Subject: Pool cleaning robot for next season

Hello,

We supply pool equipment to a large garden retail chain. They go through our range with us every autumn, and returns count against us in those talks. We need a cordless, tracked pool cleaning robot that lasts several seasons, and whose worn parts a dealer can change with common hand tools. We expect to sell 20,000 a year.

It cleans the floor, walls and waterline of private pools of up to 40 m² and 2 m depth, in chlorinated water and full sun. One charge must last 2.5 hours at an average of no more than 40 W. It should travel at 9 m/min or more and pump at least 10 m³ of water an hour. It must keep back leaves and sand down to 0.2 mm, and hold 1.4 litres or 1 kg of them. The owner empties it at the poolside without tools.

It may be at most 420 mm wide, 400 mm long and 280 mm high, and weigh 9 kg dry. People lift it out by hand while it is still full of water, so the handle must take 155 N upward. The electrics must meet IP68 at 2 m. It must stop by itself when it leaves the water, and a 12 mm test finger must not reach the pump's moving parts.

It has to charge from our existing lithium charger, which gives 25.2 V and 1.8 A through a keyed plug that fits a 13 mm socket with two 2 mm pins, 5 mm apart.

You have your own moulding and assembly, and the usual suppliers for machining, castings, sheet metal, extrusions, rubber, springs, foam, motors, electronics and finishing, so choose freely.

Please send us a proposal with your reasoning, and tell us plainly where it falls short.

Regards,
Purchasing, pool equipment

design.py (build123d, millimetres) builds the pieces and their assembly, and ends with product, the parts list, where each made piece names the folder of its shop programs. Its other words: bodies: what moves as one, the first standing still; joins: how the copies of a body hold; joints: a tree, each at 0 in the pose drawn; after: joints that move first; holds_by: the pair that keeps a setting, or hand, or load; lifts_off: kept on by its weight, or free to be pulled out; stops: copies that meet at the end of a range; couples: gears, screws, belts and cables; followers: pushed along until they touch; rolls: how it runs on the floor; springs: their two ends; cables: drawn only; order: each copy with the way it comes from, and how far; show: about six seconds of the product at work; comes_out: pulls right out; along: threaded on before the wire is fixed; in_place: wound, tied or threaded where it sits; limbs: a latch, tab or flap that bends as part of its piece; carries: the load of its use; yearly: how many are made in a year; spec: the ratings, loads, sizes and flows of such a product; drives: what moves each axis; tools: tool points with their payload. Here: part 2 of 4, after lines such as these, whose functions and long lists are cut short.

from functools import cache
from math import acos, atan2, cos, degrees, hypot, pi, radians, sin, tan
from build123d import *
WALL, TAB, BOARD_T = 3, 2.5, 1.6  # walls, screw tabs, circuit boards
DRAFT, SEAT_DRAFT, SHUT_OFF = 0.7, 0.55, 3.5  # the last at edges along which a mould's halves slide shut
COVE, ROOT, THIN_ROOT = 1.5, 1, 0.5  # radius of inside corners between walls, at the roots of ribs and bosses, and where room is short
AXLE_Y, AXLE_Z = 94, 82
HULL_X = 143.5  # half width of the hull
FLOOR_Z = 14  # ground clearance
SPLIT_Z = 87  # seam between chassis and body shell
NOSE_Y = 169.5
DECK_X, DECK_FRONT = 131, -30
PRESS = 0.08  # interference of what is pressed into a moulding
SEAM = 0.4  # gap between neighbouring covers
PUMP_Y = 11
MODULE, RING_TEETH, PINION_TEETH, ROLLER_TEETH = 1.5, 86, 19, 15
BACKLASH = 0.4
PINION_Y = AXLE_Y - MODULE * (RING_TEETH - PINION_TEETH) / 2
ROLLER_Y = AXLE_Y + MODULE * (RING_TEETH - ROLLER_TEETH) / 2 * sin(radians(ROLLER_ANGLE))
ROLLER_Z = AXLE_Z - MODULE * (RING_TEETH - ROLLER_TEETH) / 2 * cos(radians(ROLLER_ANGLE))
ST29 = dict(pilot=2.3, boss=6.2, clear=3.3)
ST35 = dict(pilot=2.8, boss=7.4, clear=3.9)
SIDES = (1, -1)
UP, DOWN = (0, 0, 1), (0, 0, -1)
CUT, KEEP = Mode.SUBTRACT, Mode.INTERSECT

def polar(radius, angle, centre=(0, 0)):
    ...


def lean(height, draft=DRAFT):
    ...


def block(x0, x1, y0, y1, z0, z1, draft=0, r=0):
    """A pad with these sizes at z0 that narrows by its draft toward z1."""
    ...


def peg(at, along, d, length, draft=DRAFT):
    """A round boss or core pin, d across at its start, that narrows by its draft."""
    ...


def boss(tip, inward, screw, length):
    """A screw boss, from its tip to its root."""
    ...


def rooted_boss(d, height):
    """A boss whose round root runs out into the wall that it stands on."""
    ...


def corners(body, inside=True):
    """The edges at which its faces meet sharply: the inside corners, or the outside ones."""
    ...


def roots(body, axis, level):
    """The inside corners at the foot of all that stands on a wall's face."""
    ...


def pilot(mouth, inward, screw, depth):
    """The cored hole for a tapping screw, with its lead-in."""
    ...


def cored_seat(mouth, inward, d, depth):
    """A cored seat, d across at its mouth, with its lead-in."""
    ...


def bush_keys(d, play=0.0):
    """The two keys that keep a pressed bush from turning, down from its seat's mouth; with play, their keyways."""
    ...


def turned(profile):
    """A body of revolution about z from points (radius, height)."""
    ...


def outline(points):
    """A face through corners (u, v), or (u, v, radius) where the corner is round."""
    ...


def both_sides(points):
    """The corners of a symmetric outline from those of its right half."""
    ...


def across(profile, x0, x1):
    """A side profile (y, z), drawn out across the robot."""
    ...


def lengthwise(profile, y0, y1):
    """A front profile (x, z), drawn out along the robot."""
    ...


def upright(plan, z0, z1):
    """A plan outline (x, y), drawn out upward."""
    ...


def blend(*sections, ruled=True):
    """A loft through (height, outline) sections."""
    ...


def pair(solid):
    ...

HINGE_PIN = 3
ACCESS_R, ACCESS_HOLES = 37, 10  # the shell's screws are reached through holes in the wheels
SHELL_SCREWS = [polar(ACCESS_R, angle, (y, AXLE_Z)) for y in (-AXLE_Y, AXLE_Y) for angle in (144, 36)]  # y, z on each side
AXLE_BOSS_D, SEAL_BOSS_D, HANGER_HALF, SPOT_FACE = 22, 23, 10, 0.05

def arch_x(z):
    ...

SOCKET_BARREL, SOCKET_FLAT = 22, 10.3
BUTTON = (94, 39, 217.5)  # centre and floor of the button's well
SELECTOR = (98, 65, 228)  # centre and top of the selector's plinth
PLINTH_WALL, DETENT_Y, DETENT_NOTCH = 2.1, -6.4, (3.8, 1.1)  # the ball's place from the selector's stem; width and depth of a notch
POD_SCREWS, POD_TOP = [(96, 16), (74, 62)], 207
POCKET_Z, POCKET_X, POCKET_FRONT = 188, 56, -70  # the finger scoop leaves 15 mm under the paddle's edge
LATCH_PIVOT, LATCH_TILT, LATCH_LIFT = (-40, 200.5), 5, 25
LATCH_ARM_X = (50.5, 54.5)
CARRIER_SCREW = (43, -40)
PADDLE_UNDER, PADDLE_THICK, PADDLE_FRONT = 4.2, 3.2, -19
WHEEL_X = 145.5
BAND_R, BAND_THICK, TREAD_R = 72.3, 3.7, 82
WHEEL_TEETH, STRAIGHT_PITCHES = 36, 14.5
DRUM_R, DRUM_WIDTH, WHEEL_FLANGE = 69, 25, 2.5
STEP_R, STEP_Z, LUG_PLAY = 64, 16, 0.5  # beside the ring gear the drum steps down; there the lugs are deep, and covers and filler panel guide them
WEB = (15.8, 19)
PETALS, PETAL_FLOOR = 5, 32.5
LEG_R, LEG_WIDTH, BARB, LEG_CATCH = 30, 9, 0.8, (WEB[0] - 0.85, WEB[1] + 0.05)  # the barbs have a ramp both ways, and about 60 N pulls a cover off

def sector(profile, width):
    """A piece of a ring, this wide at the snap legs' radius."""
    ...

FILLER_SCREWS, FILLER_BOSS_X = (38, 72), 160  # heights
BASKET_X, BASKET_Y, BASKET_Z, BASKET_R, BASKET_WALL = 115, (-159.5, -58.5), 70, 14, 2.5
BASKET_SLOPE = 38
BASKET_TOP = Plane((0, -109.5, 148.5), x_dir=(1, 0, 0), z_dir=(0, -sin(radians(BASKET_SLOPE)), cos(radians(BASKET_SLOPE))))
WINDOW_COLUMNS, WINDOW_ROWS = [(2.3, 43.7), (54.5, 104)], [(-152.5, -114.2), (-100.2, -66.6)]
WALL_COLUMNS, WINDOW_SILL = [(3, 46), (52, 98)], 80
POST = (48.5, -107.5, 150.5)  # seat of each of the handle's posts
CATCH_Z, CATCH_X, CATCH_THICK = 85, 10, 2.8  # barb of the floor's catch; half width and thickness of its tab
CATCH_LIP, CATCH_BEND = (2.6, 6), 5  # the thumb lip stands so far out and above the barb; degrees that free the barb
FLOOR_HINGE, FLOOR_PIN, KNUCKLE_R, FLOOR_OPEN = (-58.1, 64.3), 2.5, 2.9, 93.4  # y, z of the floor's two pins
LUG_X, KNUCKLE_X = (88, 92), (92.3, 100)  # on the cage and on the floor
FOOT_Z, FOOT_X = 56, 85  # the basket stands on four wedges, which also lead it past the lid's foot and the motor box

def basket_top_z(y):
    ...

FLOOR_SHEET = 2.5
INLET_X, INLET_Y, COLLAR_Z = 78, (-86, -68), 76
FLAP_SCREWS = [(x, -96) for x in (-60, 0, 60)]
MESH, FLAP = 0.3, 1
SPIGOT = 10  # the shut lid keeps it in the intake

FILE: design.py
@cache
def make_basket_floor():
    """The basket's bottom with its inlet: it is hinged at the rear, and drops open when the front catch is pulled."""
    front, rear = BASKET_Y
    under, gap = BASKET_Z - FLOOR_SHEET, BASKET_WALL + MESH + 0.3
    with BuildPart() as floor:
        add(block(-BASKET_X, BASKET_X, front, rear, BASKET_Z, under, 1, BASKET_R))
        add(block(gap - BASKET_X, BASKET_X - gap, front + gap, rear - gap, BASKET_Z, BASKET_Z + 6, 1.5, BASKET_R - gap))
        add(block(gap + 2 - BASKET_X, BASKET_X - gap - 2, front + gap + 2, rear - gap - 2, BASKET_Z, BASKET_Z + 6, -1, BASKET_R - gap - 2), mode=CUT)
        add(block(-INLET_X - 2.2, INLET_X + 2.2, INLET_Y[0] - 2.2, INLET_Y[1] + 2.2, BASKET_Z, COLLAR_Z, 1, 5))
        for out, z0, z1, draft in ((1.7, under, under - SPIGOT + 2, 1), (1.55, under - SPIGOT + 2, under - SPIGOT, 22)):  # spigot in the intake, with its lead-in
            add(block(-INLET_X - out, INLET_X + out, INLET_Y[0] - out, INLET_Y[1] + out, z0, z1, draft, 3.7 + out))
        add(block(-INLET_X, INLET_X, *INLET_Y, COLLAR_Z, under - SPIGOT, 1, 3.7), mode=CUT)
        add([boss((x, y, COLLAR_Z), DOWN, ST29, COLLAR_Z - BASKET_Z) for x, y in FLAP_SCREWS])
        add(flap_pilots(), mode=CUT)
        add(across(catch_tab(), -20, 20) & block(-CATCH_X, CATCH_X, front - 10, front + 5, BASKET_Z, 100, SEAT_DRAFT))
        add(block(-CATCH_X, CATCH_X, front + 1, catch_tab()[-1][0], BASKET_Z, under, SEAT_DRAFT))
        add(catch_window(), mode=CUT)
        add(pair(across([(front + 0.1, under), (front + 5.5, FOOT_Z), (front + 8.5, FOOT_Z), (front + 8.7, under)], 0, BASKET_X) & block(FOOT_X - 1, FOOT_X + 1, -170, -140, under, FOOT_Z, SEAT_DRAFT)))
        add(pair(floor_knuckle()))
        add(pair(block(LUG_X[0] - 0.3, KNUCKLE_X[0], rear - BASKET_WALL - 0.3, rear + 1, under, BASKET_Z)), mode=CUT)
        add(pair(floor_pin_core()), mode=CUT)
    return floor.part


def flap_pilots():
    return [pilot((x, y, COLLAR_Z), DOWN, ST29, COLLAR_Z - BASKET_Z + FLOOR_SHEET) for x, y in FLAP_SCREWS]


def catch_tab():
    """Side view: up its inner face, round the thumb lip, and down its outer face."""
    y, knee, (out, high) = BASKET_Y[0] - 0.15, CATCH_Z + 1.2, CATCH_LIP
    return [(y, BASKET_Z), (y - 0.16, knee + 0.8), (y - out - 0.8, CATCH_Z + high + 0.6), (y - out - CATCH_THICK + 0.3, CATCH_Z + high), (y - CATCH_THICK + 0.16, knee), (y - CATCH_THICK, BASKET_Z)]


def catch_window():
    half = WALL_COLUMNS[0][0] + 0.5
    return block(-half, half, BASKET_Y[0] - 20, BASKET_Y[0] + 0.5, CATCH_Z - 3.5, CATCH_Z + 0.1)


def floor_knuckle():
    (y, z), r, rear = FLOOR_HINGE, KNUCKLE_R, BASKET_Y[1]
    side = [(y - r - 0.1, BASKET_Z - 1), (y - r + 0.05, z - r, r - 0.2), (y + r - 0.05, z - r, r - 0.2), (y + r, z + 1), (rear - 0.3, BASKET_Z - 1)]
    return across(side, 0, BASKET_X) & (block(*KNUCKLE_X, -70, -50, BASKET_Z - FLOOR_SHEET, FOOT_Z, SEAT_DRAFT) + block(*KNUCKLE_X, -70, -50, BASKET_Z - FLOOR_SHEET, BASKET_Z))


def floor_pin_core():
    return peg((KNUCKLE_X[0] - 0.2, *FLOOR_HINGE), (1, 0, 0), FLOOR_PIN - PRESS, 50, 0)


def flat_piece(face, thickness):
    with BuildPart() as piece:
        extrude(face, thickness, dir=UP)
    return piece.part


def inlet_flap_outline():
    with BuildSketch() as flap:
        add(outline(both_sides([(INLET_X + 4, FLAP_SCREWS[0][1] - 6, 3), (INLET_X + 4, INLET_Y[1] + 3, 3)])))
        with Locations(*FLAP_SCREWS):
            Circle(ST29["clear"] / 2, mode=CUT)
    return flap.sketch.face()


def make_inlet_flap():
    return flat_piece(inlet_flap_outline(), FLAP)


def mesh_outline(name):
    """The cut panels of 180 micron mesh that are moulded into the cage; they lap its windows by more than it shrinks."""
    up_slope = lambda y: (y - BASKET_TOP.origin.Y) / cos(radians(BASKET_SLOPE)) - BASKET_WALL * tan(radians(BASKET_SLOPE))
    front, rear = BASKET_Y
    if name == "top":
        with BuildSketch() as top:
            add(outline(both_sides([(WINDOW_COLUMNS[1][1] + 3, up_slope(WINDOW_ROWS[0][0]) - 2, 9), (WINDOW_COLUMNS[1][1] + 3, up_slope(WINDOW_ROWS[1][1]) + 2, 9)])))
            for s in SIDES:
                with Locations((s * POST[0], up_slope(POST[1]))):
                    SlotOverall(19.8, 15.8, rotation=90, mode=CUT)
        return top.sketch.face()
    if name == "side":
        low, high = front + BASKET_R, rear - BASKET_R
        return outline([(low, -2, 1), (high, -2, 1), (high, basket_top_z(high) - WINDOW_SILL - 10, 1), (low, basket_top_z(low) - WINDOW_SILL - 10, 1)])
    high = basket_top_z(front) - 5 if name == "front" else 176
    return outline(both_sides([(BASKET_X - BASKET_R, -2, 1), (BASKET_X - BASKET_R, high - WINDOW_SILL, 1)]))


def mesh_places():
    """Where each panel lies, on the inside of its wall."""
    inset, (front, rear), t = BASKET_WALL + lean(WINDOW_SILL - BASKET_Z, 1), BASKET_Y, tan(radians(1))
    side = lambda s: Plane((s * (BASKET_X - inset) - MESH * (s > 0), 0, WINDOW_SILL), x_dir=(0, 1, 0), z_dir=(1, 0, s * t)).location
    return {"top": [BASKET_TOP.offset(-BASKET_WALL - MESH).location], "side": [side(s) for s in SIDES],
            "front": [Plane((0, front + inset, WINDOW_SILL), x_dir=(-1, 0, 0), z_dir=(0, 1, -t)).location], "rear": [Plane((0, rear - inset, WINDOW_SILL), x_dir=(1, 0, 0), z_dir=(0, -1, -t)).location]}


def make_top_mesh():
    return flat_piece(mesh_outline("top"), MESH)


def make_front_mesh():
    return flat_piece(mesh_outline("front"), MESH)


def make_rear_mesh():
    return flat_piece(mesh_outline("rear"), MESH)


def make_side_mesh():
    return flat_piece(mesh_outline("side"), MESH)


# ---------------------------------------------------------------- latch carrier and deck fittings
# The socket is a keyed two-pole IP68 type, potted, since water stands on both sides of the deck. It goes in from below, so that its lead and plug pass no hole.

SPRING_WIRE, SPRING_R, SPRING_TURNS, SPRING_LENGTH = 1, 2.3, 6, 6.5  # 3 to 5.5 N at the paddle's edge
SPRING_LEGS = [(153, 7.5), (LATCH_TILT + 110, 4.5)]  # angle at which each leg leaves the coil, and its length
SPRING_X, SPRING_BAY = 31.5, 9.5  # beside an arm, where the paddle is stiff; room between the pin's cradles
CARRIER_FRONT = -6


@cache
def make_latch_carrier():
    """About the latch's pivot; the gables of its lugs are the paddle's two stops."""
    base, half, x = POCKET_Z - LATCH_PIVOT[1], LATCH_ARM_X[0] - 0.4, CARRIER_SCREW[0]
    gable = lambda y, tilt: (y, (PADDLE_UNDER - 0.03) / cos(radians(tilt)) + y * tan(radians(tilt)))
    ridge = -(PADDLE_UNDER - 0.03) * sin(radians(LATCH_TILT - LATCH_LIFT / 2)) / cos(radians(LATCH_LIFT / 2))
    with BuildPart() as carrier:
        add(block(-half, half, CARRIER_FRONT - 2, 5, base, base + 2.5, 1, 1))
        add(block(-half + 1, half - 1, CARRIER_FRONT - 1.9, CARRIER_FRONT + 0.2, base + 2, -4.5, DRAFT))
        with BuildPart():
            add(pair(block(half - 3.1, half - 0.1, CARRIER_FRONT - 1.5, 4.8, base + 2, 6, DRAFT)))
            for u in (8.5, SPRING_X - SPRING_BAY / 2 - 2.5, SPRING_X + SPRING_BAY / 2):  # cradles of the pin
                add(pair(block(u, u + 2.5, CARRIER_FRONT - 1.5, 2.8, base + 2, 0.5, DRAFT)))
            add(across([(-9, base), (6, base), gable(6, LATCH_TILT - LATCH_LIFT), gable(ridge, LATCH_TILT), gable(-9, LATCH_TILT)], -60, 60), mode=KEEP)
        add(pair(boss((x, 0, -3.5), DOWN, ST29, -base - 5)))
        add(pair(pilot((x, 0, base), UP, ST29, 7.5)), mode=CUT)
        add(peg((-60, 0, 0), (1, 0, 0), HINGE_PIN - 0.06, 120, 0), mode=CUT)
        add(block(-x, x, -1.6, 1.6, -1.6, 2), mode=CUT)
    return carrier.part


def make_latch_spring():
    """Torsion spring on the latch's pin: one leg under the paddle's heel, the other against the carrier's wall."""
    with BuildPart() as spring:
        add(Plane.YZ.offset(-(SPRING_LENGTH + SPRING_WIRE) / 2) * washer(2 * SPRING_R - SPRING_WIRE, 2 * SPRING_R + SPRING_WIRE, SPRING_LENGTH + SPRING_WIRE))
        for k, (_, length) in enumerate(SPRING_LEGS):
            add(peg(spring_point(k, 0), spring_point(k, 1) - spring_point(k, 0), SPRING_WIRE - 0.04, length, 0))
    return spring.part


def spring_point(leg, along):
    """A point on a leg of the latch's spring, this far from the coil."""
    s, angle = 2 * leg - 1, SPRING_LEGS[leg][0]
    return Vector(-s * SPRING_LENGTH / 2, *polar(along, angle - s * 90, polar(SPRING_R, angle)))


SOCKET_NUT, SOCKET_SHOULDER, SOCKET_TOP, SOCKET_TAIL = 3.8, 4, 10.5, 20  # from the pad
CAP_HEIGHT, CAP_COLLAR, CAP_THREAD = 19.5, 1.5, 18
CAP_DEPTH = 10.5  # of the tap's tip: 6 mm of full thread behind its lead, for 5.7 on the socket's neck
TETHER_WIDTH = 5


def make_socket():
    """Two-pole IP68 rear-mounted socket, M22 x 1.5 with a flat through the panel and M18 x 1.5 for the cap, with a potted lead."""
    barrel, neck, well = SOCKET_BARREL / 2, CAP_THREAD / 2, SOCKET_TOP - 6
    with BuildPart() as socket:
        add(turned([(0, -SOCKET_TAIL), (4, -SOCKET_TAIL), (8, -13), (9, -WALL - 2.5), (13, -WALL - 2.5), (13, -WALL), (barrel, -WALL), (barrel, SOCKET_SHOULDER), (neck, SOCKET_SHOULDER),
                    (neck, SOCKET_TOP), (6.5, SOCKET_TOP), (6.5, well), (0, well)]))
        add(block(SOCKET_FLAT, 12, -6, 6, -WALL, SOCKET_SHOULDER), mode=CUT)
        with Locations((0, 0, well)), GridLocations(5, 0, 2, 1):
            Cylinder(1, 5, align=(Align.CENTER, Align.CENTER, Align.MIN))
        add(block(-1, 1, 5.3, 7, well, well + 5))
    return socket.part


@cache
def moulded_cap():
    with BuildPart() as cap:
        add(turned([(CAP_THREAD / 2 - 0.7, 0), (12.2, 0), (12, 8), (10.6, 9.5), (10.4, CAP_HEIGHT - 1), (9.6, CAP_HEIGHT), (0, CAP_HEIGHT), (0, 13), (2.9, 13), (3, CAP_HEIGHT - 2.5), (8.13, CAP_HEIGHT - 2.5)]))
        with PolarLocations(0, 24):
            add(block(11.6, 13.3, -0.8, 0.8, 0, 7.5, 1))
        with PolarLocations(0, 12):
            add(block(10, 11.6, -1.3, 1.3, 8, CAP_HEIGHT - 2, 1))
        add(peg((0, 0, CAP_HEIGHT), UP, 5.2, CAP_COLLAR))  # the tether's eye swivels on it
        add(pilot((0, 0, CAP_HEIGHT + CAP_COLLAR), DOWN, ST29, 6.7), mode=CUT)
    return cap.part


def make_socket_cap():
    with BuildPart() as cap:
        add(moulded_cap())
        add(peg((0, 0, 0), UP, CAP_THREAD, CAP_DEPTH, 0), mode=CUT)
    return cap.part


TETHER_REACH = 13.5  # from the socket's axis to the start of the loop
TETHER_EYES = [(12.5, 9.1), (5.8, 2.8)]  # outer and inner radius


def make_tether():
    """Rubber strap: one eye round the socket's neck, where it seals the cap, the other on top of the cap."""
    radius = CAP_HEIGHT / 2
    with BuildPart() as tether:
        for z, (outer, hole) in zip((0, CAP_HEIGHT + 1), TETHER_EYES):
            with BuildSketch(Plane.XY.offset(z)):
                Circle(outer)
                Rectangle(TETHER_REACH, TETHER_WIDTH, align=(Align.MIN, Align.CENTER))
                Circle(hole, mode=CUT)
            extrude(amount=1)
        with BuildSketch(Plane.XZ):
            with Locations((TETHER_REACH, radius + 1)):
                Circle(radius + 1)
                Circle(radius, mode=CUT)
                Rectangle(30, 30, align=(Align.MIN, Align.CENTER), mode=KEEP)
        extrude(amount=TETHER_WIDTH / 2, both=True)
    return tether.part


BUTTON_TOP, BUTTON_TRAVEL, BUTTON_SPRING = 221, 1.5, dict(wire=1, outer=15.4, coils=3, free=16)  # 4 to 5.5 N
MAGNET_D, MAGNET_H = 4, 2


@cache
def make_button():
    """From the top of the control pod; the magnet in its stem, north pole down, works a Hall sensor through the pod's wall: 1 V at rest, 0.5 V pressed."""
    top, lip = BUTTON_TOP - POD_TOP, BUTTON[2] - WALL - POD_TOP
    with BuildPart() as button:
        add(turned([(0, top), (8.8, top), (9.9, top - 0.8), (10, lip), (11.5, lip), (11.5, lip - 1.8), (10.1, lip - 1.8), (10, BUTTON_TRAVEL), (8.3, BUTTON_TRAVEL), (8, top - 2), (3.4, top - 2), (3.2, 2),
                    (MAGNET_D / 2 + 0.3, 2), (MAGNET_D / 2 + 0.03, 2.3), (MAGNET_D / 2 + 0.03, 2.3 + MAGNET_H), (1.5, 2.3 + MAGNET_H), (1.4, top - 2), (0, top - 2)]))
    return button.part


def coil(spring, length):
    return washer(spring["outer"] - 2 * spring["wire"], spring["outer"], length)


def make_button_spring():
    return coil(BUTTON_SPRING, BUTTON_TOP - POD_TOP - 2)


KNOB_STEM = 5  # below the plinth's top
DETENT_BALL, DETENT_SPRING, DETENT_FITTED = 3, dict(wire=0.35, outer=2.9, coils=9, free=10.5), 8  # 2.2 N in a notch
DETENT_Z = SELECTOR[2] - WALL + DETENT_NOTCH[1] - DETENT_BALL / 2 * hypot(1, 2 * DETENT_NOTCH[1] / DETENT_NOTCH[0])  # the ball's centre
DETENT_SEAT = DETENT_Z - DETENT_BALL / 2 - DETENT_FITTED


@cache
def make_selector():
    """From the top of its plinth."""
    with BuildPart() as knob:
        add(block(-15, 15, -10.5, 10.5, 0.1, 6.5, 6, 5))
        fillet(knob.edges().group_by(Axis.Z)[-1], 1.5)
        add(block(-12.8, 12.8, -8.3, 8.3, 0.1, 4.3, 6, 3), mode=CUT)
        add(peg((0, 0, -KNOB_STEM), UP, 7.6, KNOB_STEM + 4.6, -DRAFT))
        add(block(-5, 5, -1.2, 1.2, -KNOB_STEM + 0.2, 4.6, -SEAT_DRAFT))  # stops the travel and keys the slider
        add([block(-2.5, 2.5, s * 2.5, s * 4, -KNOB_STEM + 2, 4.6, -SEAT_DRAFT) for s in SIDES])
        add(pilot((0, 0, -KNOB_STEM), UP, ST29, 9.5), mode=CUT)
    return knob.part


def make_detent_spring():
    return coil(DETENT_SPRING, DETENT_FITTED)


MAGNET_Y = 7  # the magnet hangs this far behind the selector's stem


@cache
def make_magnet_slider():
    """From the selector's stem: it holds the detent's ball and spring, and carries the magnet down to the pod."""
    foot = SELECTOR[2] - KNOB_STEM
    low, top, seat = POD_TOP + 0.6 - foot, KNOB_STEM - WALL - 0.15, DETENT_SEAT - foot
    with BuildPart() as slider:
        add(turned([(0, top), (5.25, top), (5.25, 0), (8.3, 0), (8.3, -2), (0, -2)]))
        add([peg((0, DETENT_Y, -1), UP, 5.4, top + 1), peg((0, DETENT_Y, -1), DOWN, 5.4, 0.5 - seat, SEAT_DRAFT)])
        add([peg((0, 0, 0), UP, 7.9, top, 0), block(-6, 6, -1.35, 1.35, 0, 2), peg((0, DETENT_Y, top), DOWN, DETENT_BALL + 0.25, top - seat, SEAT_DRAFT)], mode=CUT)
        add(peg((0, MAGNET_Y, low), UP, 7, -low - 1, -DRAFT))
        add(Pos(0, MAGNET_Y, low) * turned([(0, 0), (MAGNET_D / 2 + 0.3, 0), (MAGNET_D / 2 + 0.03, 0.3), (MAGNET_D / 2 + 0.03, 0.3 + MAGNET_H), (1.5, 0.3 + MAGNET_H), (1.4, -low - 2), (0, -low - 2)]), mode=CUT)
        add(peg((0, 0, 0), DOWN, ST29["clear"], 2, 0), mode=CUT)
    return slider.part


POD_X, POD_Y, POD_Z, POD_WALL = (79, 113), (22, 78), 194, 2
POD_BOARD_Z, POD_LEAD = 200.4, (96, 50)
POD_BOARD = (POD_X[0] + 2.6, POD_X[1] - 2.6, POD_Y[0] + 2.6, POD_Y[1] - 2.6)


@cache
def make_control_pod():
    """Clear cup under the deck in which the indicator board is potted."""
    (x0, x1), (y0, y1), w = POD_X, POD_Y, POD_WALL
    with BuildPart() as pod:
        add(block(x0, x1, y0, y1, POD_Z, POD_TOP, DRAFT, 4))
        add([peg((x, y, POD_TOP), DOWN, 9, TAB, -DRAFT) for x, y in POD_SCREWS])
        (xa, ya), (xb, yb) = POD_SCREWS
        add([block(xa - 4.4, xa + 4.4, ya, y0 + 1, POD_TOP - TAB, POD_TOP), block(xb, x0 + 1, yb - 4.4, yb + 4.4, POD_TOP - TAB, POD_TOP)])
        add(block(x0 + w, x1 - w, y0 + w, y1 - w, POD_Z, POD_BOARD_Z + BOARD_T, DRAFT, 2), mode=CUT)
        add(block(x0 + w + 1.6, x1 - w - 1.6, y0 + w + 1.6, y1 - w - 1.6, POD_Z, POD_TOP - 1.6, DRAFT, 2), mode=CUT)
        add([peg((x, y, POD_TOP), DOWN, ST29["clear"], 3, 0) for x, y in POD_SCREWS], mode=CUT)
    return pod.part


def make_indicator_board():
    x0, x1, y0, y1 = POD_BOARD
    with BuildPart() as board:
        with BuildSketch():
            RectangleRounded(x1 - x0, y1 - y0, 2)
        extrude(amount=BOARD_T)
    return board.part


def make_potting():
    (x0, x1), (y0, y1), w = POD_X, POD_Y, POD_WALL
    with BuildPart() as resin:
        add(block(x0 + w + 0.02, x1 - w - 0.02, y0 + w + 0.02, y1 - w - 0.02, POD_Z, POD_BOARD_Z, DRAFT, 2))
    return resin.part


# ---------------------------------------------------------------- chassis, mostly

PLATE_X, PLATE_TOP = 130, 109  # inside and top of the side plates
NOSE_MID, NOSE_END = (152, 40), 104
NOSE_TOP = 84.6  # under the lid's foot
# Chamber of a roller, (distance from the middle, height)
CHAMBER = [(72.7, 10), (74.7, 44, 12), (88, 61.5, 10), (121, 61.5, 12), (166, 40)]
INTAKE_X, INTAKE_Y, INTAKE_Z = INLET_X + 2, (INLET_Y[0] - 2, INLET_Y[1] + 2), BASKET_Z - FLOOR_SHEET
AXLE_D, AXLE_SEAT_X, BUSH_D = 14, 134, 18
AXLE_RIBS = [(40, 15.8), (103.5, 15.8), (160, 55)]  # where the ribs from each axle's boss end; the second ties in the roller's boss
HANGER_SCREW_Y = 8
BOX_FEET = [(x, y) for x in (-100, 100) for y in (-24, 52)]
DRAIN, DRAIN_R, DRAIN_HOLES = (102, 14), 21, (5, 12.5, 11)  # centre; flap; count, circle and size of the holes
# The robot works handle first: the intake's mouth opens that way, and the scraper hangs behind it from a bridge.
MOUTH_REACH, MOUTH_TOP, INTAKE_LEAD = 25, 55, 1.2
BRIDGE_X, BRIDGE_Y, BRIDGE_TOP = INTAKE_X - 2.5, (-75, -68.3), FLOOR_Z + 9
SCRAPER_Y, SCRAPER_SCREWS = -71.7, (-72, -24, 24, 72)
GUIDE_Y, REAR_GUIDE_X, GUIDE_PLAY, SEAT_X = (-136, -110), 60, 0.6, 60
GUIDE_KNEE, GUIDE_TOP, GUIDE_LEAD = 90, 108, 9  # above the knee the guides open out, and steer the basket's spigot into the intake
CHAMBER_VENT = (110, 58, 6)  # y, z and size of the hole in each side plate that lets the air out of the rear roller's chamber, outside the hull
VENT = (0, 71)  # x, z of the air hole in the nose
GATE_RELIEF = (6, 0.8)  # half width and depth of a pocket in the rear rim, for the vestige of the shell's gate


def hull_profile(depth, top):
    """Side view of the chassis, this far under the outside."""
    y, (my, mz) = NOSE_Y - depth, NOSE_MID
    with BuildSketch() as side:
        with BuildLine():
            for s in SIDES:
                ThreePointArc((s * y, SPLIT_Z), (s * (my - depth * 0.77), mz + depth * 0.64), (s * NOSE_END, FLOOR_Z + depth))
            Line((-NOSE_END, FLOOR_Z + depth), (NOSE_END, FLOOR_Z + depth))
            Polyline((y, SPLIT_Z), (y + 0.5, top), (-y - 0.5, top), (-y, SPLIT_Z))
        make_face()
    return side.sketch.face()


def chambers(depth, half):
    """The two roller chambers and the intake, grown by depth."""
    ways = [(-1, 0), (-1, 0.42), (-0.42, 1), (0.2, 1), (0, 1.1)]
    corners = [(p[0] + u * depth, p[1] + v * depth, *(r + depth for r in p[2:])) for p, (u, v) in zip(CHAMBER, ways)]
    rows = [(10, MOUTH_REACH + depth / 3), (MOUTH_TOP + depth / 4, 0), (INTAKE_Z, 0)]
    intake = [blend(*((z, intake_plan(depth + lean(INTAKE_Z - z), reach)) for z, reach in rows))] if depth else [intake_shaft(10), intake_mouth(COVE)]
    return [*(across([(s * p[0], *p[1:]) for p in (*corners, (CHAMBER[-1][0], 10))], -half, half) for s in SIDES), *intake]


def intake_plan(grow, reach=0):
    return both_sides([(INTAKE_X + grow, INTAKE_Y[0] - grow, 5 + grow), (INTAKE_X + grow, INTAKE_Y[1] + grow + reach)])


def intake_shaft(foot):
    """It widens upward, and ends in a lead-in for the basket's spigot."""
    knee = INTAKE_Z - 2 * INTAKE_LEAD
    return blend(*((z, intake_plan(lean(z - INTAKE_Z, SEAT_DRAFT))) for z in (foot, knee)), (INTAKE_Z + INTAKE_LEAD, intake_plan(1.5 * INTAKE_LEAD)))


def intake_mouth(cove=0):
    """A funnel from the floor behind the bridge up to the shaft's rear side."""
    top = (INTAKE_Y[1] + lean(MOUTH_TOP - INTAKE_Z, SEAT_DRAFT), MOUTH_TOP)
    half = INTAKE_X + lean(MOUTH_TOP - 10, SEAT_DRAFT)
    with BuildPart() as mouth:
        add(across([(BRIDGE_Y[1], FLOOR_Z + WALL), (BRIDGE_Y[1], 10), (INTAKE_Y[1] + MOUTH_REACH, 10), top], -90, 90) & block(-half, half, -80, -30, 10, MOUTH_TOP, DRAFT))
        if cove:
            fillet(mouth.faces().sort_by(Axis.Y)[-1].edges().sort_by(SortBy.LENGTH)[:2], cove)
    return mouth.part


def scraper_bridge():
    """The front chamber's wall runs on across the intake, low enough for the water to pass over it."""
    (y0, y1), ledge = BRIDGE_Y, FLOOR_Z + WALL
    section = [(y0 + 0.1, FLOOR_Z), (y1, FLOOR_Z), (y1, ledge), (SCRAPER_Y + 0.6, ledge, ROOT), (SCRAPER_Y + 0.5, BRIDGE_TOP), (y0, BRIDGE_TOP)]
    ends = chambers(0, 140)[1] - block(-BRIDGE_X, BRIDGE_X, -80, -60, BRIDGE_TOP, 10, SEAT_DRAFT)
    return across(section, -INTAKE_X - 2, INTAKE_X + 2) - ends


def basket_guides():
    """Two ribs on each side plate, and two fins on the intake's roof."""
    x, y, slope = BASKET_X + GUIDE_PLAY, BASKET_Y[1] + GUIDE_PLAY, lambda z: lean(z - INTAKE_Z, SEAT_DRAFT)
    guides = []
    for v, foot in zip(GUIDE_Y, (58, 63)):
        rib = across([(v - 1.4, foot), (v + 1.4, foot), (v + 0.8, GUIDE_TOP), (v - 0.8, GUIDE_TOP)], BASKET_X, PLATE_X + 1)
        edge = outline([(x + slope(55), 55), (PLATE_X + 2, 55), (PLATE_X + 2, GUIDE_TOP + 1), (x + GUIDE_LEAD, GUIDE_TOP + 1), (x + slope(GUIDE_KNEE), GUIDE_KNEE)])
        guides.append(rib & Solid.extrude(Plane.XZ * edge, (0, -200, 0)))
    back = y + GUIDE_LEAD + 1.5
    fin = across([(y + slope(25), 25), (back + 1, 25), (back, GUIDE_TOP), (y + GUIDE_LEAD, GUIDE_TOP), (y + slope(GUIDE_KNEE), GUIDE_KNEE)], 0, BASKET_X)
    guides.append((fin & block(REAR_GUIDE_X - 1.6, REAR_GUIDE_X + 1.6, -80, 0, 25, GUIDE_TOP, SEAT_DRAFT)) - chambers(WALL / 2, 140))
    return [copy for guide in guides for copy in pair(guide)]


@cache
def chassis_room(depth):
    with BuildPart() as room:
        add(across(hull_profile(depth, 120), -140, 140))
        add(block(-PLATE_X - 0.4 - (WALL - depth), PLATE_X + 0.4 + WALL - depth, -200, 200, 120, 10, 0.55), mode=KEEP)
        add(chambers(depth, 140), mode=CUT)
    return room.part


def side_holes():
    """What the side cores pierce or sink into the right side plate."""
    out, holes = Plane.YZ, []
    for y in (-AXLE_Y, AXLE_Y):
        holes.append(Pos(0, y, AXLE_Z) * (out * turned([(0, 128), (3.3, 128), (3.3, AXLE_SEAT_X), (AXLE_D / 2 + 0.03, AXLE_SEAT_X), (AXLE_D / 2 + 0.03, 145.3), (AXLE_D / 2 + 0.7, 146), (0, 146)])))
    for y in (-ROLLER_Y, ROLLER_Y):
        holes.append(cored_seat((HULL_X, y, ROLLER_Z), (-1, 0, 0), BUSH_D - PRESS, HULL_X - PLATE_X + 2) + Pos(HULL_X, y, ROLLER_Z) * (out * bush_keys(BUSH_D, 0.1)))
    for y, z in SHELL_SCREWS:
        holes.append(pilot((arch_x(z) - WALL - 0.1, y, z), (-1, 0, 0), ST35, 11))
    for z in FILLER_SCREWS:
        holes.append(Pos(0, 0, z) * (out * turned([(0, 128), (ST35["clear"] / 2, 128), (ST35["clear"] / 2 + 0.32, FILLER_BOSS_X), (0, FILLER_BOSS_X)])))
    y, z, d = CHAMBER_VENT
    holes.append(peg((PLATE_X + WALL + 1, y, z), (-1, 0, 0), d, WALL + 5, SEAT_DRAFT))
    return holes

@cache
def make_chassis():
    out, outside = (1, 0, 0), PLATE_X + WALL
    with BuildPart() as side:
        add(across(hull_profile(0, PLATE_TOP), outside - 1, HULL_X))
        add(lengthwise([(outside, SPLIT_Z, COVE), (150, SPLIT_Z), (150, 120), (outside, 120)], -200, 200), mode=CUT)
        with BuildPart(mode=CUT):
            add(across(hull_profile(WALL, PLATE_TOP), outside, HULL_X))
            split(bisect_by=Plane((HULL_X, 0, SPLIT_Z - 2.6), z_dir=(-lean(1, 2), 0, 1)), keep=Keep.BOTTOM)
        add([peg((outside - 1, s * AXLE_Y, AXLE_Z), out, AXLE_BOSS_D + 0.3, 14) for s in SIDES])
        for s, (y, z) in ((s, end) for s in SIDES for end in AXLE_RIBS):
            way = Vector(0, s * (y - AXLE_Y), z - AXLE_Z)
            add(Plane((outside - 1, s * AXLE_Y, AXLE_Z), x_dir=way, z_dir=out) * block(0, way.length, -1.1, 1.1, 0, HULL_X - outside + 0.5, DRAFT))
        for z in FILLER_SCREWS:
            add(peg((outside - 1, 0, z), out, 10.6, FILLER_BOSS_X - outside + 1))
        fillet(roots(side, Axis.X, outside).filter_by_position(Axis.Z, 0, SPLIT_Z), COVE)
        add([Plane((outside, s * ROLLER_Y, ROLLER_Z), x_dir=(0, s, 0), z_dir=out) * rooted_boss(BUSH_D + 4.6, HULL_X - outside) for s in SIDES])
        add([boss((arch_x(z) - WALL - 0.1, y, z), (-1, 0, 0), ST35, 8.5) for y, z in SHELL_SCREWS])
    with BuildPart() as chassis:
        add(across(hull_profile(0, PLATE_TOP), -outside, outside))
        add(pair(side.part))
        add([block(-140, 140, s * 132, s * 200, SPLIT_Z, 120, -2) for s in SIDES], mode=CUT)
        with BuildPart(mode=CUT) as room:
            add(chassis_room(WALL))
            split(bisect_by=Plane.XY.offset(SPLIT_Z), keep=Keep.BOTTOM)
            fillet(corners(room, inside=False).filter_by_position(Axis.Z, 0, NOSE_TOP), COVE)
        add(chassis_room(WALL).split(Plane.XY.offset(SPLIT_Z)), mode=CUT)
        with BuildPart(mode=CUT) as wells:
            add(chambers(0, 140))
            add(block(-PLATE_X, PLATE_X, -200, 200, 10, 70, 0.55), mode=KEEP)
            fillet(wells.edges().filter_by(lambda edge: abs(edge.center().X) > PLATE_X - 1 and edge.center().Z > FLOOR_Z and abs(edge.center().Y) < CHAMBER[-1][0] - 1), COVE)
        add([lid_rest(), gate_relief()], mode=CUT)
        add(pair(across([(PINION_Y - 11.9, 120), (PINION_Y - 11.4, AXLE_Z - 12, 11.2), (PINION_Y + 11.4, AXLE_Z - 12, 11.2), (PINION_Y + 11.9, 120)], 125, 150)), mode=CUT)  # the motor box's necks set the pinions' mesh here
        add(basket_guides())
        fillet(corners(chassis).filter_by(lambda edge: edge.length > 20 and abs(edge.center().X) > REAR_GUIDE_X - 2 and edge.center().Z > 36 and edge.center().Y < -50 and abs((edge % 0.5).Z) > 0.7), ROOT)  # up the guides
        add(scraper_bridge())
        add(pair(across([(-143, 52), (-121, 63), (-111, 63), (-111, INTAKE_Z), (-143, INTAKE_Z)], 0, BASKET_X) & block(SEAT_X - 1.4, SEAT_X + 1.4, -142, -112, 52, INTAKE_Z, DRAFT)))  # seats of the basket
        fillet(corners(chassis).filter_by(lambda edge: abs(abs(edge.center().X) - SEAT_X) < 2 and edge.center().Y < -110), ROOT)
        add([boss((x, y, BRIDGE_TOP), DOWN, ST29, 7) for x, y in drain_and_scraper_screws()])
        add([pilot((x, y, FLOOR_Z), UP, ST29, 9) for x, y in drain_and_scraper_screws()], mode=CUT)
        add([copy for hole in side_holes() for copy in pair(hole)], mode=CUT)
        add(floor_holes(), mode=CUT)
        add(peg((VENT[0], -NOSE_Y + 4, VENT[1]), (0, -1, 0), 10, 3.6, 10))
        add(vent_core(), mode=CUT)
    return chassis.part


def lid_rest():
    """The nose is lowered between the cheeks for the lid to swing."""
    return block(-DECK_X - SEAM, DECK_X + SEAM, -200, -158, NOSE_TOP, 100, -SHUT_OFF)


def gate_relief():
    half, depth = GATE_RELIEF
    return block(-half, half, NOSE_Y - 5, 200, SPLIT_Z - depth, SPLIT_Z + 1, -30)


def vent_core():
    return peg((VENT[0], -NOSE_Y - 20, VENT[1]), (0, 1, 0), 5, 27, 0)


def drain_and_scraper_screws():
    return [*((s * DRAIN[0], DRAIN[1]) for s in SIDES), *((x, SCRAPER_Y) for x in SCRAPER_SCREWS)]


def floor_holes():
    count, circle, size = DRAIN_HOLES
    holes = [(x, y, FLOOR_Z, ST35["clear"]) for x, y in BOX_FEET]
    holes += [(*polar(circle, 90 + 360 * k / count, (s * DRAIN[0], DRAIN[1])), FLOOR_Z, size) for s in SIDES for k in range(count)]
    holes += [(0, e * ROLLER_Y + s * HANGER_SCREW_Y, CHAMBER[2][1], ST29["clear"]) for e in SIDES for s in SIDES]
    return [peg((x, y, z - 0.5), UP, d, WALL + 1, 0) for x, y, z, d in holes]


def drain_flap_outline():
    with BuildSketch() as flap:
        Circle(DRAIN_R)
        Circle(ST29["clear"] / 2, mode=CUT)
    return flap.sketch.face()


def make_drain_flap():
    return flat_piece(drain_flap_outline(), FLAP)


def make_scraper():
    """Soft strip that trails the intake's mouth: it stops the dirt under it, and keeps the suction near the floor."""
    with BuildPart() as scraper:
        add(across([(-5.5, 0), (3.2, 0), (3.2, -2), (-3.1, -2), (-4.1, 1.5 - FLOOR_Z), (-5.3, 1.5 - FLOOR_Z)], -INTAKE_X, INTAKE_X))
        add([peg((x, 0, 0), DOWN, ST29["clear"], 2, 0) for x in SCRAPER_SCREWS], mode=CUT)
    return scraper.part


# ---------------------------------------------------------------- gears, wheels and rollers

GEAR_SPAN = (0.5, 12)  # from the wheel's inboard face
HUB_SPAN, BUSH_LENGTH, BUSH_FLANGE = (2.5, 26.5), 11, 1.5
GATE_PAD = (13.6, 3.6)  # place and size of the pad on a rib where the wheel is gated, clear of the bush's flange
AXLE_END = 173.9
ROLLER_SPAN, ROLLER_R, DRUM_D, DRUM_WALL = (4.5, 129.2), 29.7, (37, 34.8), 3  # the soft blades skim 0.2 above the tread, so that the tracks carry the robot
SKIN_SPAN, BLADES, BLADE_DRAFT = (ROLLER_SPAN[0] + 2, ROLLER_SPAN[1] - 1.7), 12, 0.25
KEY_ANGLES, SKIN_SPLIT = (25, 135, 225, 335), (0.5, 2)  # the skin is split between the first key and the last; width of the split's root at each end
FLOOD_HOLES, FLOOD_SLOT = (4, 11.4, 4), 9  # count, circle and size in the drum's end; width in the hanger
HEX_AF, HEX_SPAN = 11.6, (118, 129.6)
GEAR_SEAT = (7.6, 0.7)  # size and height of the pad on which the hexagon bears; the vestige of the gear's gate lies in the moat round it
ROLLER_GEAR_X = HULL_X + BUSH_FLANGE + 0.4
SHAFT_D, SHAFT_FLAT, SHAFT_THREAD, SHAFT_END = 8, 3, 5, 8  # the flats' distance from the axis; size and length of the threaded end


def toothed(teeth, grow=0.0, ring=False):
    """The outline of an involute gear, 20 degrees, or of the room inside a ring gear; the first tooth or gap lies on x."""
    r, alpha = MODULE * teeth / 2, radians(20)
    base, involute = r * cos(alpha), lambda a: tan(a) - a
    root, tip = (r - 0.75 * MODULE, r + 1.25 * MODULE) if ring else (r - 1.25 * MODULE, r + MODULE)
    thick = pi * MODULE / 2 + (BACKLASH if ring else -BACKLASH) / 2 + 2 * grow
    half = lambda radius: degrees(thick / 2 / r + involute(alpha) - involute(acos(min(base / radius, 1))))
    start, edges = max(root, base), []
    for k in range(teeth):
        angle = 360 * k / teeth
        at = lambda radius, s, turn=0: Vector(polar(radius + grow, angle + turn + s * half(radius)))
        edges += [Edge.make_line(at(root, -1), at(start, -1))] if root < base else []
        edges += [Edge.make_three_point_arc(*(at(v, -1) for v in (start, (start + tip) / 2, tip))), Edge.make_line(at(tip, -1), at(tip, 1)), Edge.make_three_point_arc(*(at(v, 1) for v in (tip, (start + tip) / 2, start)))]
        edges += [Edge.make_line(at(start, 1), at(root, 1))] if root < base else []
        edges.append(Edge.make_line(at(root, 1), at(root, -1, 360 / teeth)))
    return Wire(edges)


def gear(teeth, z0, z1, ring=False):
    """Teeth from z0 to z1, where they are thinner by their draft."""
    less = lean(abs(z1 - z0), 0.55) / 2
    return Solid.make_loft([Pos(0, 0, z0) * toothed(teeth, less, ring), Pos(0, 0, z1) * toothed(teeth, -less, ring)], ruled=True)


@cache
def make_wheel():
    (w0, w1), (h0, h1) = WEB, HUB_SPAN
    with BuildPart() as wheel:
        add(turned([(50, 0), (BAND_R - 0.1, 0), (BAND_R - 0.1, WHEEL_FLANGE), (DRUM_R + 0.15, WHEEL_FLANGE), (DRUM_R, STEP_Z), (STEP_R, STEP_Z), (STEP_R - 0.1, DRUM_WIDTH), (STEP_R - 2.3, DRUM_WIDTH), (STEP_R - 2.5, w1),
                    (12, w1), (11.8, h1), (0, h1), (0, h0), (11.7, h0), (12, w0, COVE), (STEP_R - 3, w0, COVE), (STEP_R - 2.8, STEP_Z - WALL), (50, STEP_Z - WALL)]))
        with PolarLocations(0, 2 * PETALS, 90 / PETALS):
            add(block(11, STEP_R - 2, -1, 1, w1, DRUM_WIDTH - 0.5, 1))
        fillet(roots(wheel, Axis.Z, w1), ROOT)
        add(peg((0, GATE_PAD[0], h1), DOWN, GATE_PAD[1], h1 - w1 + 1, -DRAFT))
        add([cored_seat((0, 0, z), way, BUSH_D - PRESS, (h1 - h0) / 2) for z, way in ((h0, UP), (h1, DOWN))], mode=CUT)
        add([Plane((0, 0, z), z_dir=way) * bush_keys(BUSH_D, 0.1) for z, way in ((h0, DOWN), (h1, UP))], mode=CUT)
        add([peg((*polar(ACCESS_R, 360 * k / ACCESS_HOLES), w0), UP, 9, w1 - w0, 0) for k in range(ACCESS_HOLES)], mode=CUT)
        add(gear(RING_TEETH, 0, STEP_Z - WALL, ring=True) - peg((0, 0, 0), UP, 40, w0, 0), mode=CUT)
        flank = lambda less: [(STEP_R - 1, 2.1 - less), (DRUM_R - 1, 2.1 - less), (BAND_R - 0.05 - less, 1.6 - less)]
        section = lambda less: [*((u, -v) for u, v in flank(less)), *reversed(flank(less))]
        tooth = blend((WHEEL_FLANGE, section(0)), (DRUM_WIDTH, section(0.23))) - peg((0, 0, 0), UP, 2 * DRUM_R - 1, STEP_Z - 1, 0)
        with PolarLocations(0, WHEEL_TEETH):
            add(tooth)
        with PolarLocations(0, PETALS):
            add(sector([(LEG_R - 3.2, w0), (LEG_R + 0.1, w0), (LEG_R + 0.1, w1), (LEG_R - 3.2, w1)], LEG_WIDTH + 0.6), mode=CUT)
    return wheel.part


def make_bush():
    """From under its flange."""
    bore, r, taper = AXLE_D / 2 + 0.1, BUSH_D / 2, lean(BUSH_LENGTH + 1, SEAT_DRAFT)
    with BuildPart() as bush:
        add(turned([(bore + 0.6, BUSH_FLANGE), (11, BUSH_FLANGE), (11, 0), (r, 0), (r - lean(BUSH_LENGTH - 0.6, SEAT_DRAFT), 0.6 - BUSH_LENGTH), (r - 0.5, -BUSH_LENGTH), (bore, -BUSH_LENGTH), (bore + taper, BUSH_FLANGE - 0.5)]))
        add(bush_keys(BUSH_D))
    return bush.part


AXLE_LENGTH, AXLE_CHAMFER, AXLE_TAP = AXLE_END - AXLE_SEAT_X, 0.8, 16


def make_axle():
    """Stub axle, tapped M6 from both ends."""
    with BuildPart() as axle:
        Cylinder(AXLE_D / 2, AXLE_LENGTH, align=(Align.CENTER, Align.CENTER, Align.MIN))
        chamfer(axle.edges().filter_by(GeomType.CIRCLE), AXLE_CHAMFER)
        add([peg((0, 0, 0), UP, 5, AXLE_LENGTH, 0), peg((0, 0, 0), UP, 6, AXLE_TAP, 0), peg((0, 0, AXLE_LENGTH), DOWN, 6, AXLE_TAP, 0)], mode=CUT)
    return axle.part


def shaft_section(play):
    """The 8 mm shaft's end with its two flats."""
    with BuildSketch() as section:
        Circle((SHAFT_D + play) / 2)
        Rectangle(2 * SHAFT_FLAT + play, 2 * SHAFT_D, mode=KEEP)
    return section.sketch.face()


def flatted(z0, z1, play=0.0):
    return upright(shaft_section(play), z0, z1)


def flatted_bore(z0, z1):
    """A hub's bore for that end, drafted both ways from its middle."""
    return [blend(((z0 + z1) / 2, shaft_section(0.06)), (z, shaft_section(0.06 + lean(z1 - z0, SEAT_DRAFT)))) for z in (z0, z1)]


PINION_HUB = (-3.8, 6)  # the shaft's threaded end stays clear of the wheel's web as the wheel floats and tilts


@cache
def make_pinion():
    (h0, h1), (g0, g1) = PINION_HUB, GEAR_SPAN
    with BuildPart() as pinion:
        add(gear(PINION_TEETH, g0, g1))
        add(peg((0, 0, g0), DOWN, 14, g0 - h0))
        add(turned([(0, h1), (6.7, h1), (6.8, g0 + 2.8), (9.5, g0 + 2.8), (9.65, g1), (0, g1)]), mode=CUT)
        add(flatted_bore(h0, h1), mode=CUT)
    return pinion.part


def hexagon(af, z0, z1, draft=0.55):
    corners = lambda size: [polar(size / 2 / cos(pi / 6), 60 * k) for k in range(6)]
    return blend((z0, corners(af)), (z1, corners(af - 2 * lean(abs(z1 - z0), draft))))


@cache
def make_roller_gear():
    """With z from the robot's middle outward: teeth, journal, and the hexagon that turns the roller."""
    g0, g1 = (WHEEL_X + v for v in GEAR_SPAN)
    with BuildPart() as wheel:
        add(gear(ROLLER_TEETH, ROLLER_GEAR_X, g1))
        add(peg((0, 0, g0), DOWN, AXLE_D + 0.1, g0 - HEX_SPAN[1], 0.5))
        add(hexagon(HEX_AF, HEX_SPAN[1], HEX_SPAN[0]))
        add(turned([(0, HEX_SPAN[0]), (ST35["clear"] / 2, HEX_SPAN[0]), (ST35["clear"] / 2, HEX_SPAN[0] + 3), (3.8, HEX_SPAN[0] + 3), (4.2, g0 + 2.5), (6.3, g0 + 2.5), (6.5, g1), (0, g1)]), mode=CUT)
    return wheel.part


def drum_r(z):
    (z0, z1), (d0, d1) = ROLLER_SPAN, DRUM_D
    return (d0 + (d1 - d0) * (z - z0) / (z1 - z0)) / 2


def drum_keys(play):
    """Dovetails that hold the skin."""
    z0, z1 = ROLLER_SPAN
    key = lambda z, half: [(drum_r(z) - 1, -half - play), (drum_r(z) + 1.4 + play, -half - 1 - play), (drum_r(z) + 1.4 + play, half + 1 + play), (drum_r(z) - 1, half + play)]
    return [Rot(0, 0, angle) * blend((z0 + 2, key(z0 + 2, 2.3)), (z1, key(z1, 0.5))) for angle in KEY_ANGLES]


@cache
def make_roller_core():
    (z0, z1), floor = ROLLER_SPAN, HEX_SPAN[0]
    with BuildPart() as core:
        add(turned([(drum_r(z0) - DRUM_WALL + 0.5, z0), (21, z0), (21, z0 + 2), (drum_r(z0 + 2), z0 + 2), (drum_r(z1), z1), (0, z1), (0, floor - 13), (3.6, floor - 13), (3.8, floor - 2.5), (8.2, floor - 2.5), (8.4, z1 - 2.5),
                    (drum_r(z1 - 2.5) - DRUM_WALL, z1 - 2.5), (drum_r(z0 + 0.5) - DRUM_WALL, z0 + 0.5)]))
        add(drum_keys(0))
        add(hexagon(HEX_AF + 0.15, z1, floor - GEAR_SEAT[1]), mode=CUT)
        add(peg((0, 0, floor), DOWN, GEAR_SEAT[0], 1, -10))
        add(pilot((0, 0, floor), DOWN, ST35, 13), mode=CUT)
        count, circle, size = FLOOD_HOLES
        with Locations(Plane.XY.offset(z1)), PolarLocations(circle, count, 180 / count):
            Hole(size / 2, 2.6)
    return core.part


def skin_split():
    """A vee of 60 degrees, in which a fingernail lifts the skin's edge."""
    vee = lambda r, half: [(r - 0.5, -half), (r + 3.5, -half - lean(4, 30)), (r + 3.5, half + lean(4, 30)), (r - 0.5, half)]
    return blend(*((z, vee(drum_r(z), root / 2)) for z, root in zip(SKIN_SPAN, SKIN_SPLIT)))


@cache
def make_roller_skin():
    """It is split along its length: a worn one is peeled off the dovetails and a new one pressed on round the drum, with the roller in place."""
    z0, z1 = SKIN_SPAN
    more = lean(z1 - z0, BLADE_DRAFT)
    section = lambda grow: [(18.6, -1.1 - grow), (ROLLER_R, -0.5 - grow), (ROLLER_R, 0.5 + grow), (18.6, 1.1 + grow)]
    blade = blend((z0, section(more)), (z1, section(0)))
    with BuildPart() as skin:
        add(turned([(drum_r(z0) - 0.4, z0), (drum_r(z0) + 3, z0), (drum_r(z1) + 3, z1), (drum_r(z1) - 0.4, z1)]))
        with PolarLocations(0, BLADES, 15):
            add(blade)
        add(drum_keys(0.05), mode=CUT)
        add(skin_split(), mode=CUT)
    return skin.part


HANGER_TOP = CHAMBER[2][1] - ROLLER_Z


@cache
def make_roller_hanger():
    """Centre bearing of two rollers, with z along their axis and y upward. Its slots flood the drums from below and let their air out above."""
    journal = drum_r(14) - DRUM_WALL - 0.2
    with BuildPart() as hanger:
        with BuildSketch():
            Circle(19)
            Rectangle(2 * HANGER_SCREW_Y + 7, HANGER_TOP, align=(Align.CENTER, Align.MIN))
            Circle(journal - 1, mode=CUT)
        extrude(amount=1.2, both=True)
        add(turned([(journal - 2, -14), (journal - 0.6, -14), (journal, -13), (journal + 0.13, 0), (journal, 13), (journal - 0.6, 14), (journal - 2, 14), (journal - 2.15, 0)]))
        add(turned([(17.6, -4), (19.2, -4), (19.3, 0), (19.2, 4), (17.6, 4), (17.5, 0)]))  # thrust ring
        add([block(-FLOOD_SLOT / 2, FLOOD_SLOT / 2, -19.8, 19.8, s * 1.2, s * 15, -1) for s in SIDES], mode=CUT)
        add([peg((s * HANGER_SCREW_Y, HANGER_TOP, 0), (0, -1, 0), ST29["boss"], 11, 0) for s in SIDES])
        add(hanger_pilots(), mode=CUT)
    return hanger.part


def hanger_pilots():
    return [pilot((s * HANGER_SCREW_Y, HANGER_TOP, 0), (0, -1, 0), ST29, 10) for s in SIDES]


# ---------------------------------------------------------------- sealed motor unit

BOX_X, BOX_Y, BOX_FLOOR, BOX_TOP, BOX_WALL, BOX_R = 119.5, (-38, 66), 31, 134, 4, 8  # inside, at the floor
BOX_DRAFT, RIM = lean(BOX_TOP - BOX_FLOOR), 13.5
CORD, GROOVE_MIDDLE, GROOVE_DEPTH, GROOVE_WIDTH = 3, 3.6, 2.3, 3.9
SEAL, SEAL_X, NECK_X = (8, 16, 7), 122.5, 140
MOTOR_FACE_X, MOTOR_OFFSET, MOTOR_HOLES = 115.5, 7, [polar(15.5, a) for a in (30, 150, 210, 330)]
BRACKET_T, BRACKET_Z, BRACKET_SCREWS = 1.5, 68.8, [(104, -25), (86, -25)]  # x, and y from the shaft
BATTERY, BATTERY_Y = (112, 68, 37.5), 0
BALLAST, BALLAST_Y, BALLAST_POST_X, BALLAST_HOLE = (150, 25, 12), 51, 55, 8.5
STRAP_X, STRAP_Y, STRAP_Z, PAD = 66, -12, 71.5, 4
BOARD_X, BOARD_Y, BOARD_Z, BOARD_HOLES = 72, (-36, 19), 79, [(x, y) for x in (-66, 66) for y in (-30, 6)]
COVER_TOP = BOX_TOP + BOX_WALL
HEAT_PLATE, PUMP_PILOT = (56, (-32, 60), 2), 27  # half width, front and rear edge, thickness
PUMP_FLANGE_Z, PUMP_SCREWS = BOX_TOP - HEAT_PLATE[2], [polar(31, a, (0, PUMP_Y)) for a in (30, 150, 270)]
PUMP_SEAL_Z = COVER_TOP + 2
DUCT_Z, DUCT_TOP, DUCT_CIRCLE = 146, 203.5, 39.5
DUCT_SCREWS = [polar(DUCT_CIRCLE, a, (0, PUMP_Y)) for a in (90, 210, 330)]
IMPELLER_Z, IMPELLER_HUB, IMPELLER_R, IMPELLER_PITCH, IMPELLER_BLADES, BLADE_SPAN = 174, 19, 27, 45, 3, 100
PARTING_MARGIN = 4  # degrees by which the impeller's parting runs on past each blade
RECEPTACLES, VALVE, ELECTRODES = [(-92, 32), (92, 32)], (-70, 51), [(72, -18), (100, -18)]
TOWER_Z, TOWER_D = COVER_TOP + 8, 11  # the electrodes stand above the cover's rim, which is notched to drain
DRAIN_NOTCH_X, DRAIN_NOTCH_Y, DRAIN_NOTCH = (-76, 0, 76), 22, 8
# Each O-ring lies in a counterbore, and the head over it seats on the cover: bore and cord of the ring, size and depth of the counterbore
ELECTRODE_RING, RECEPTACLE_RING = (5, 1, 7.6, 0.78), (16, 2, 21, 1.5)
RECEPTACLE_AF = 24


def box_ring(out, z0, z1, draft=0):
    """The outline of the box's mouth, grown outward."""
    out += BOX_DRAFT
    return block(-BOX_X - out, BOX_X + out, BOX_Y[0] - out, BOX_Y[1] + out, z0, z1, draft, BOX_R + out)


def box_screws():
    out = BOX_DRAFT + RIM - 3.9
    return [*((x, y) for x in range(-114, 115, 38) for y in (BOX_Y[0] - out, BOX_Y[1] + out)), *((s * (BOX_X + out), y) for s in SIDES for y in (-16, 22, 62))]


def box_posts():
    """Top of each post inside the box."""
    return [*((s * x, PINION_Y + y, BRACKET_Z) for s in SIDES for x, y in BRACKET_SCREWS), *((s * STRAP_X, STRAP_Y, STRAP_Z) for s in SIDES), *((x, y, BOARD_Z) for x, y in BOARD_HOLES),
            *((s * BALLAST_POST_X, BALLAST_Y, BOX_FLOOR + BALLAST[2] - 0.2) for s in SIDES)]


def neck_bore():
    """For the gearmotor's pilot, two seals and the shaft's bush."""
    r = SEAL[1] / 2
    bore = turned([(0, 116), (6.1, 116), (6.2, SEAL_X), (r, SEAL_X), (r, NECK_X - 0.8), (r + 0.45, NECK_X), (0, NECK_X)]) + Pos(0, 0, NECK_X) * bush_keys(SEAL[1], 0.1)
    return Pos(0, PINION_Y, AXLE_Z) * (Plane.YZ * bore)


SHAFT_BUSH = (3.2, 1.2)  # in the neck, and its flange


def make_shaft_bush():
    """Takes the pinion's side load off the gearhead and the seals; from under its flange, which the pinion's hub shuts in."""
    bore, r, (length, flange) = SHAFT_D / 2 + 0.1, (SEAL[1] + PRESS) / 2, SHAFT_BUSH
    with BuildPart() as bush:
        add(turned([(bore + 0.4, flange), (10.5, flange), (10.5, 0), (r, 0), (r, 0.6 - length), (r - 0.4, -length), (bore + 0.5, -length), (bore, 0.5 - length), (bore, flange - 0.4)]))
        add(bush_keys(SEAL[1]))
    return bush.part


@cache
def make_motor_box():
    seat, bottom = BOX_TOP - GROOVE_DEPTH, BOX_FLOOR - BOX_WALL
    with BuildPart() as box:
        add(box_ring(BOX_WALL, seat, bottom, DRAFT))
        fillet(box.edges().group_by(Axis.Z)[0], BOX_WALL / 2 + BOX_WALL)
        add(box_ring(RIM, seat, seat - 3, DRAFT))
        fillet(corners(box), COVE)
        add(box_ring(GROOVE_MIDDLE + GROOVE_WIDTH / 2 + 1.6, seat, BOX_TOP))
        add([boss((x, y, BOX_TOP - 13), UP, ST35, 13) for x, y in box_screws()])
        add(box_ring(GROOVE_MIDDLE + GROOVE_WIDTH / 2, seat, BOX_TOP) - box_ring(GROOVE_MIDDLE - GROOVE_WIDTH / 2, seat, BOX_TOP), mode=CUT)
        add(pair(peg((BOX_X + 2, PINION_Y, AXLE_Z), (1, 0, 0), SEAL_BOSS_D, NECK_X - BOX_X - 2)))
        with BuildPart(mode=CUT) as room:
            add(box_ring(0, BOX_TOP, BOX_FLOOR, DRAFT))
            fillet(room.edges().group_by(Axis.Z)[0], BOX_WALL / 2)
        add([peg((x, y, z), DOWN, 7.6, z - BOX_FLOOR + 1, -DRAFT) for x, y, z in box_posts()])
        add([boss((x, y, FLOOR_Z + WALL), UP, ST35, bottom - FLOOR_Z - WALL + 1) for x, y in BOX_FEET])
        bx, by = BATTERY[0] / 2 + 0.5, BATTERY[1] / 2 + 0.5  # cradle of the battery, and a rib under each motor bracket
        add([block(s * bx, s * (bx + 2.4), BATTERY_Y - 22, BATTERY_Y + 22, BOX_FLOOR, BOX_FLOOR + 10, 1) for s in SIDES])
        add([block(-40, 40, BATTERY_Y + by, BATTERY_Y + by + 2.4, BOX_FLOOR, BOX_FLOOR + 10, 1), *pair(block(30, 32.4, BOX_Y[0] - 1, BATTERY_Y - by, BOX_FLOOR, BOX_FLOOR + 10, 1))])
        feet = roots(box, Axis.Z, BOX_FLOOR).filter_by_position(Axis.Y, BATTERY_Y - by, BATTERY_Y + by + 3)
        fillet([*feet.filter_by(lambda edge: abs(edge.center().X) > bx - 1), *roots(box, Axis.Z, bottom)], ROOT)
        fillet(roots(box, Axis.Z, BOX_FLOOR).filter_by_position(Axis.Y, BATTERY_Y, BATTERY_Y + by + 3), THIN_ROOT)  # the battery's edge lies close by
        add(pair(block(98, BOX_X + 1.5, PINION_Y + 12, PINION_Y + 14.8, BOX_FLOOR, BRACKET_Z, DRAFT)))
        fillet(corners(box).filter_by(lambda edge: edge.length > 30 and abs(edge.center().X) > BOX_X - 2 and edge.center().Z < BOX_TOP - 20), ROOT)  # round the necks and up these ribs
        add([pilot((x, y, BOX_TOP), DOWN, ST35, 13) for x, y in box_screws()], mode=CUT)
        add([pilot((x, y, FLOOR_Z + WALL), UP, ST35, 11.6) for x, y in BOX_FEET], mode=CUT)
        add([hole for x, y, z in box_posts() for hole in (pilot((x, y, z), DOWN, ST29, 10), peg((x, y, bottom), UP, 4.6, z - 12.5 - bottom))], mode=CUT)
        add(pair(neck_bore()), mode=CUT)
    return box.part


def make_ballast():
    """It lies dry on the box's floor, screwed down on two posts."""
    with BuildPart() as bar:
        Box(*BALLAST, align=(Align.CENTER, Align.CENTER, Align.MIN))
        with Locations(Plane.XY.offset(BALLAST[2])), GridLocations(2 * BALLAST_POST_X, 0, 2, 1):
            Hole(BALLAST_HOLE / 2)
    return bar.part


FLOAT, FLOAT_Z = (200, 45, 20), 95


def make_float():
    """Closed-cell PVC foam that trims the flooded robot's weight under water to about 1.2 N, so that the jet's 4.6 N holds the tracks to a wall."""
    with BuildPart() as foam:
        Box(*FLOAT, align=(Align.CENTER, Align.CENTER, Align.MIN))
    return foam.part


def make_box_gasket():
    """About the middle of its cord."""
    out = BOX_DRAFT + GROOVE_MIDDLE
    with BuildPart() as gasket:
        with BuildSketch(mode=Mode.PRIVATE) as plan:
            RectangleRounded(2 * (BOX_X + out), BOX_Y[1] - BOX_Y[0] + 2 * out, BOX_R + out)
        path = plan.sketch.wire()
        with BuildSketch(Plane(path @ 0, z_dir=path % 0)):
            Circle(CORD / 2)
        sweep(path=path)
    return gasket.part
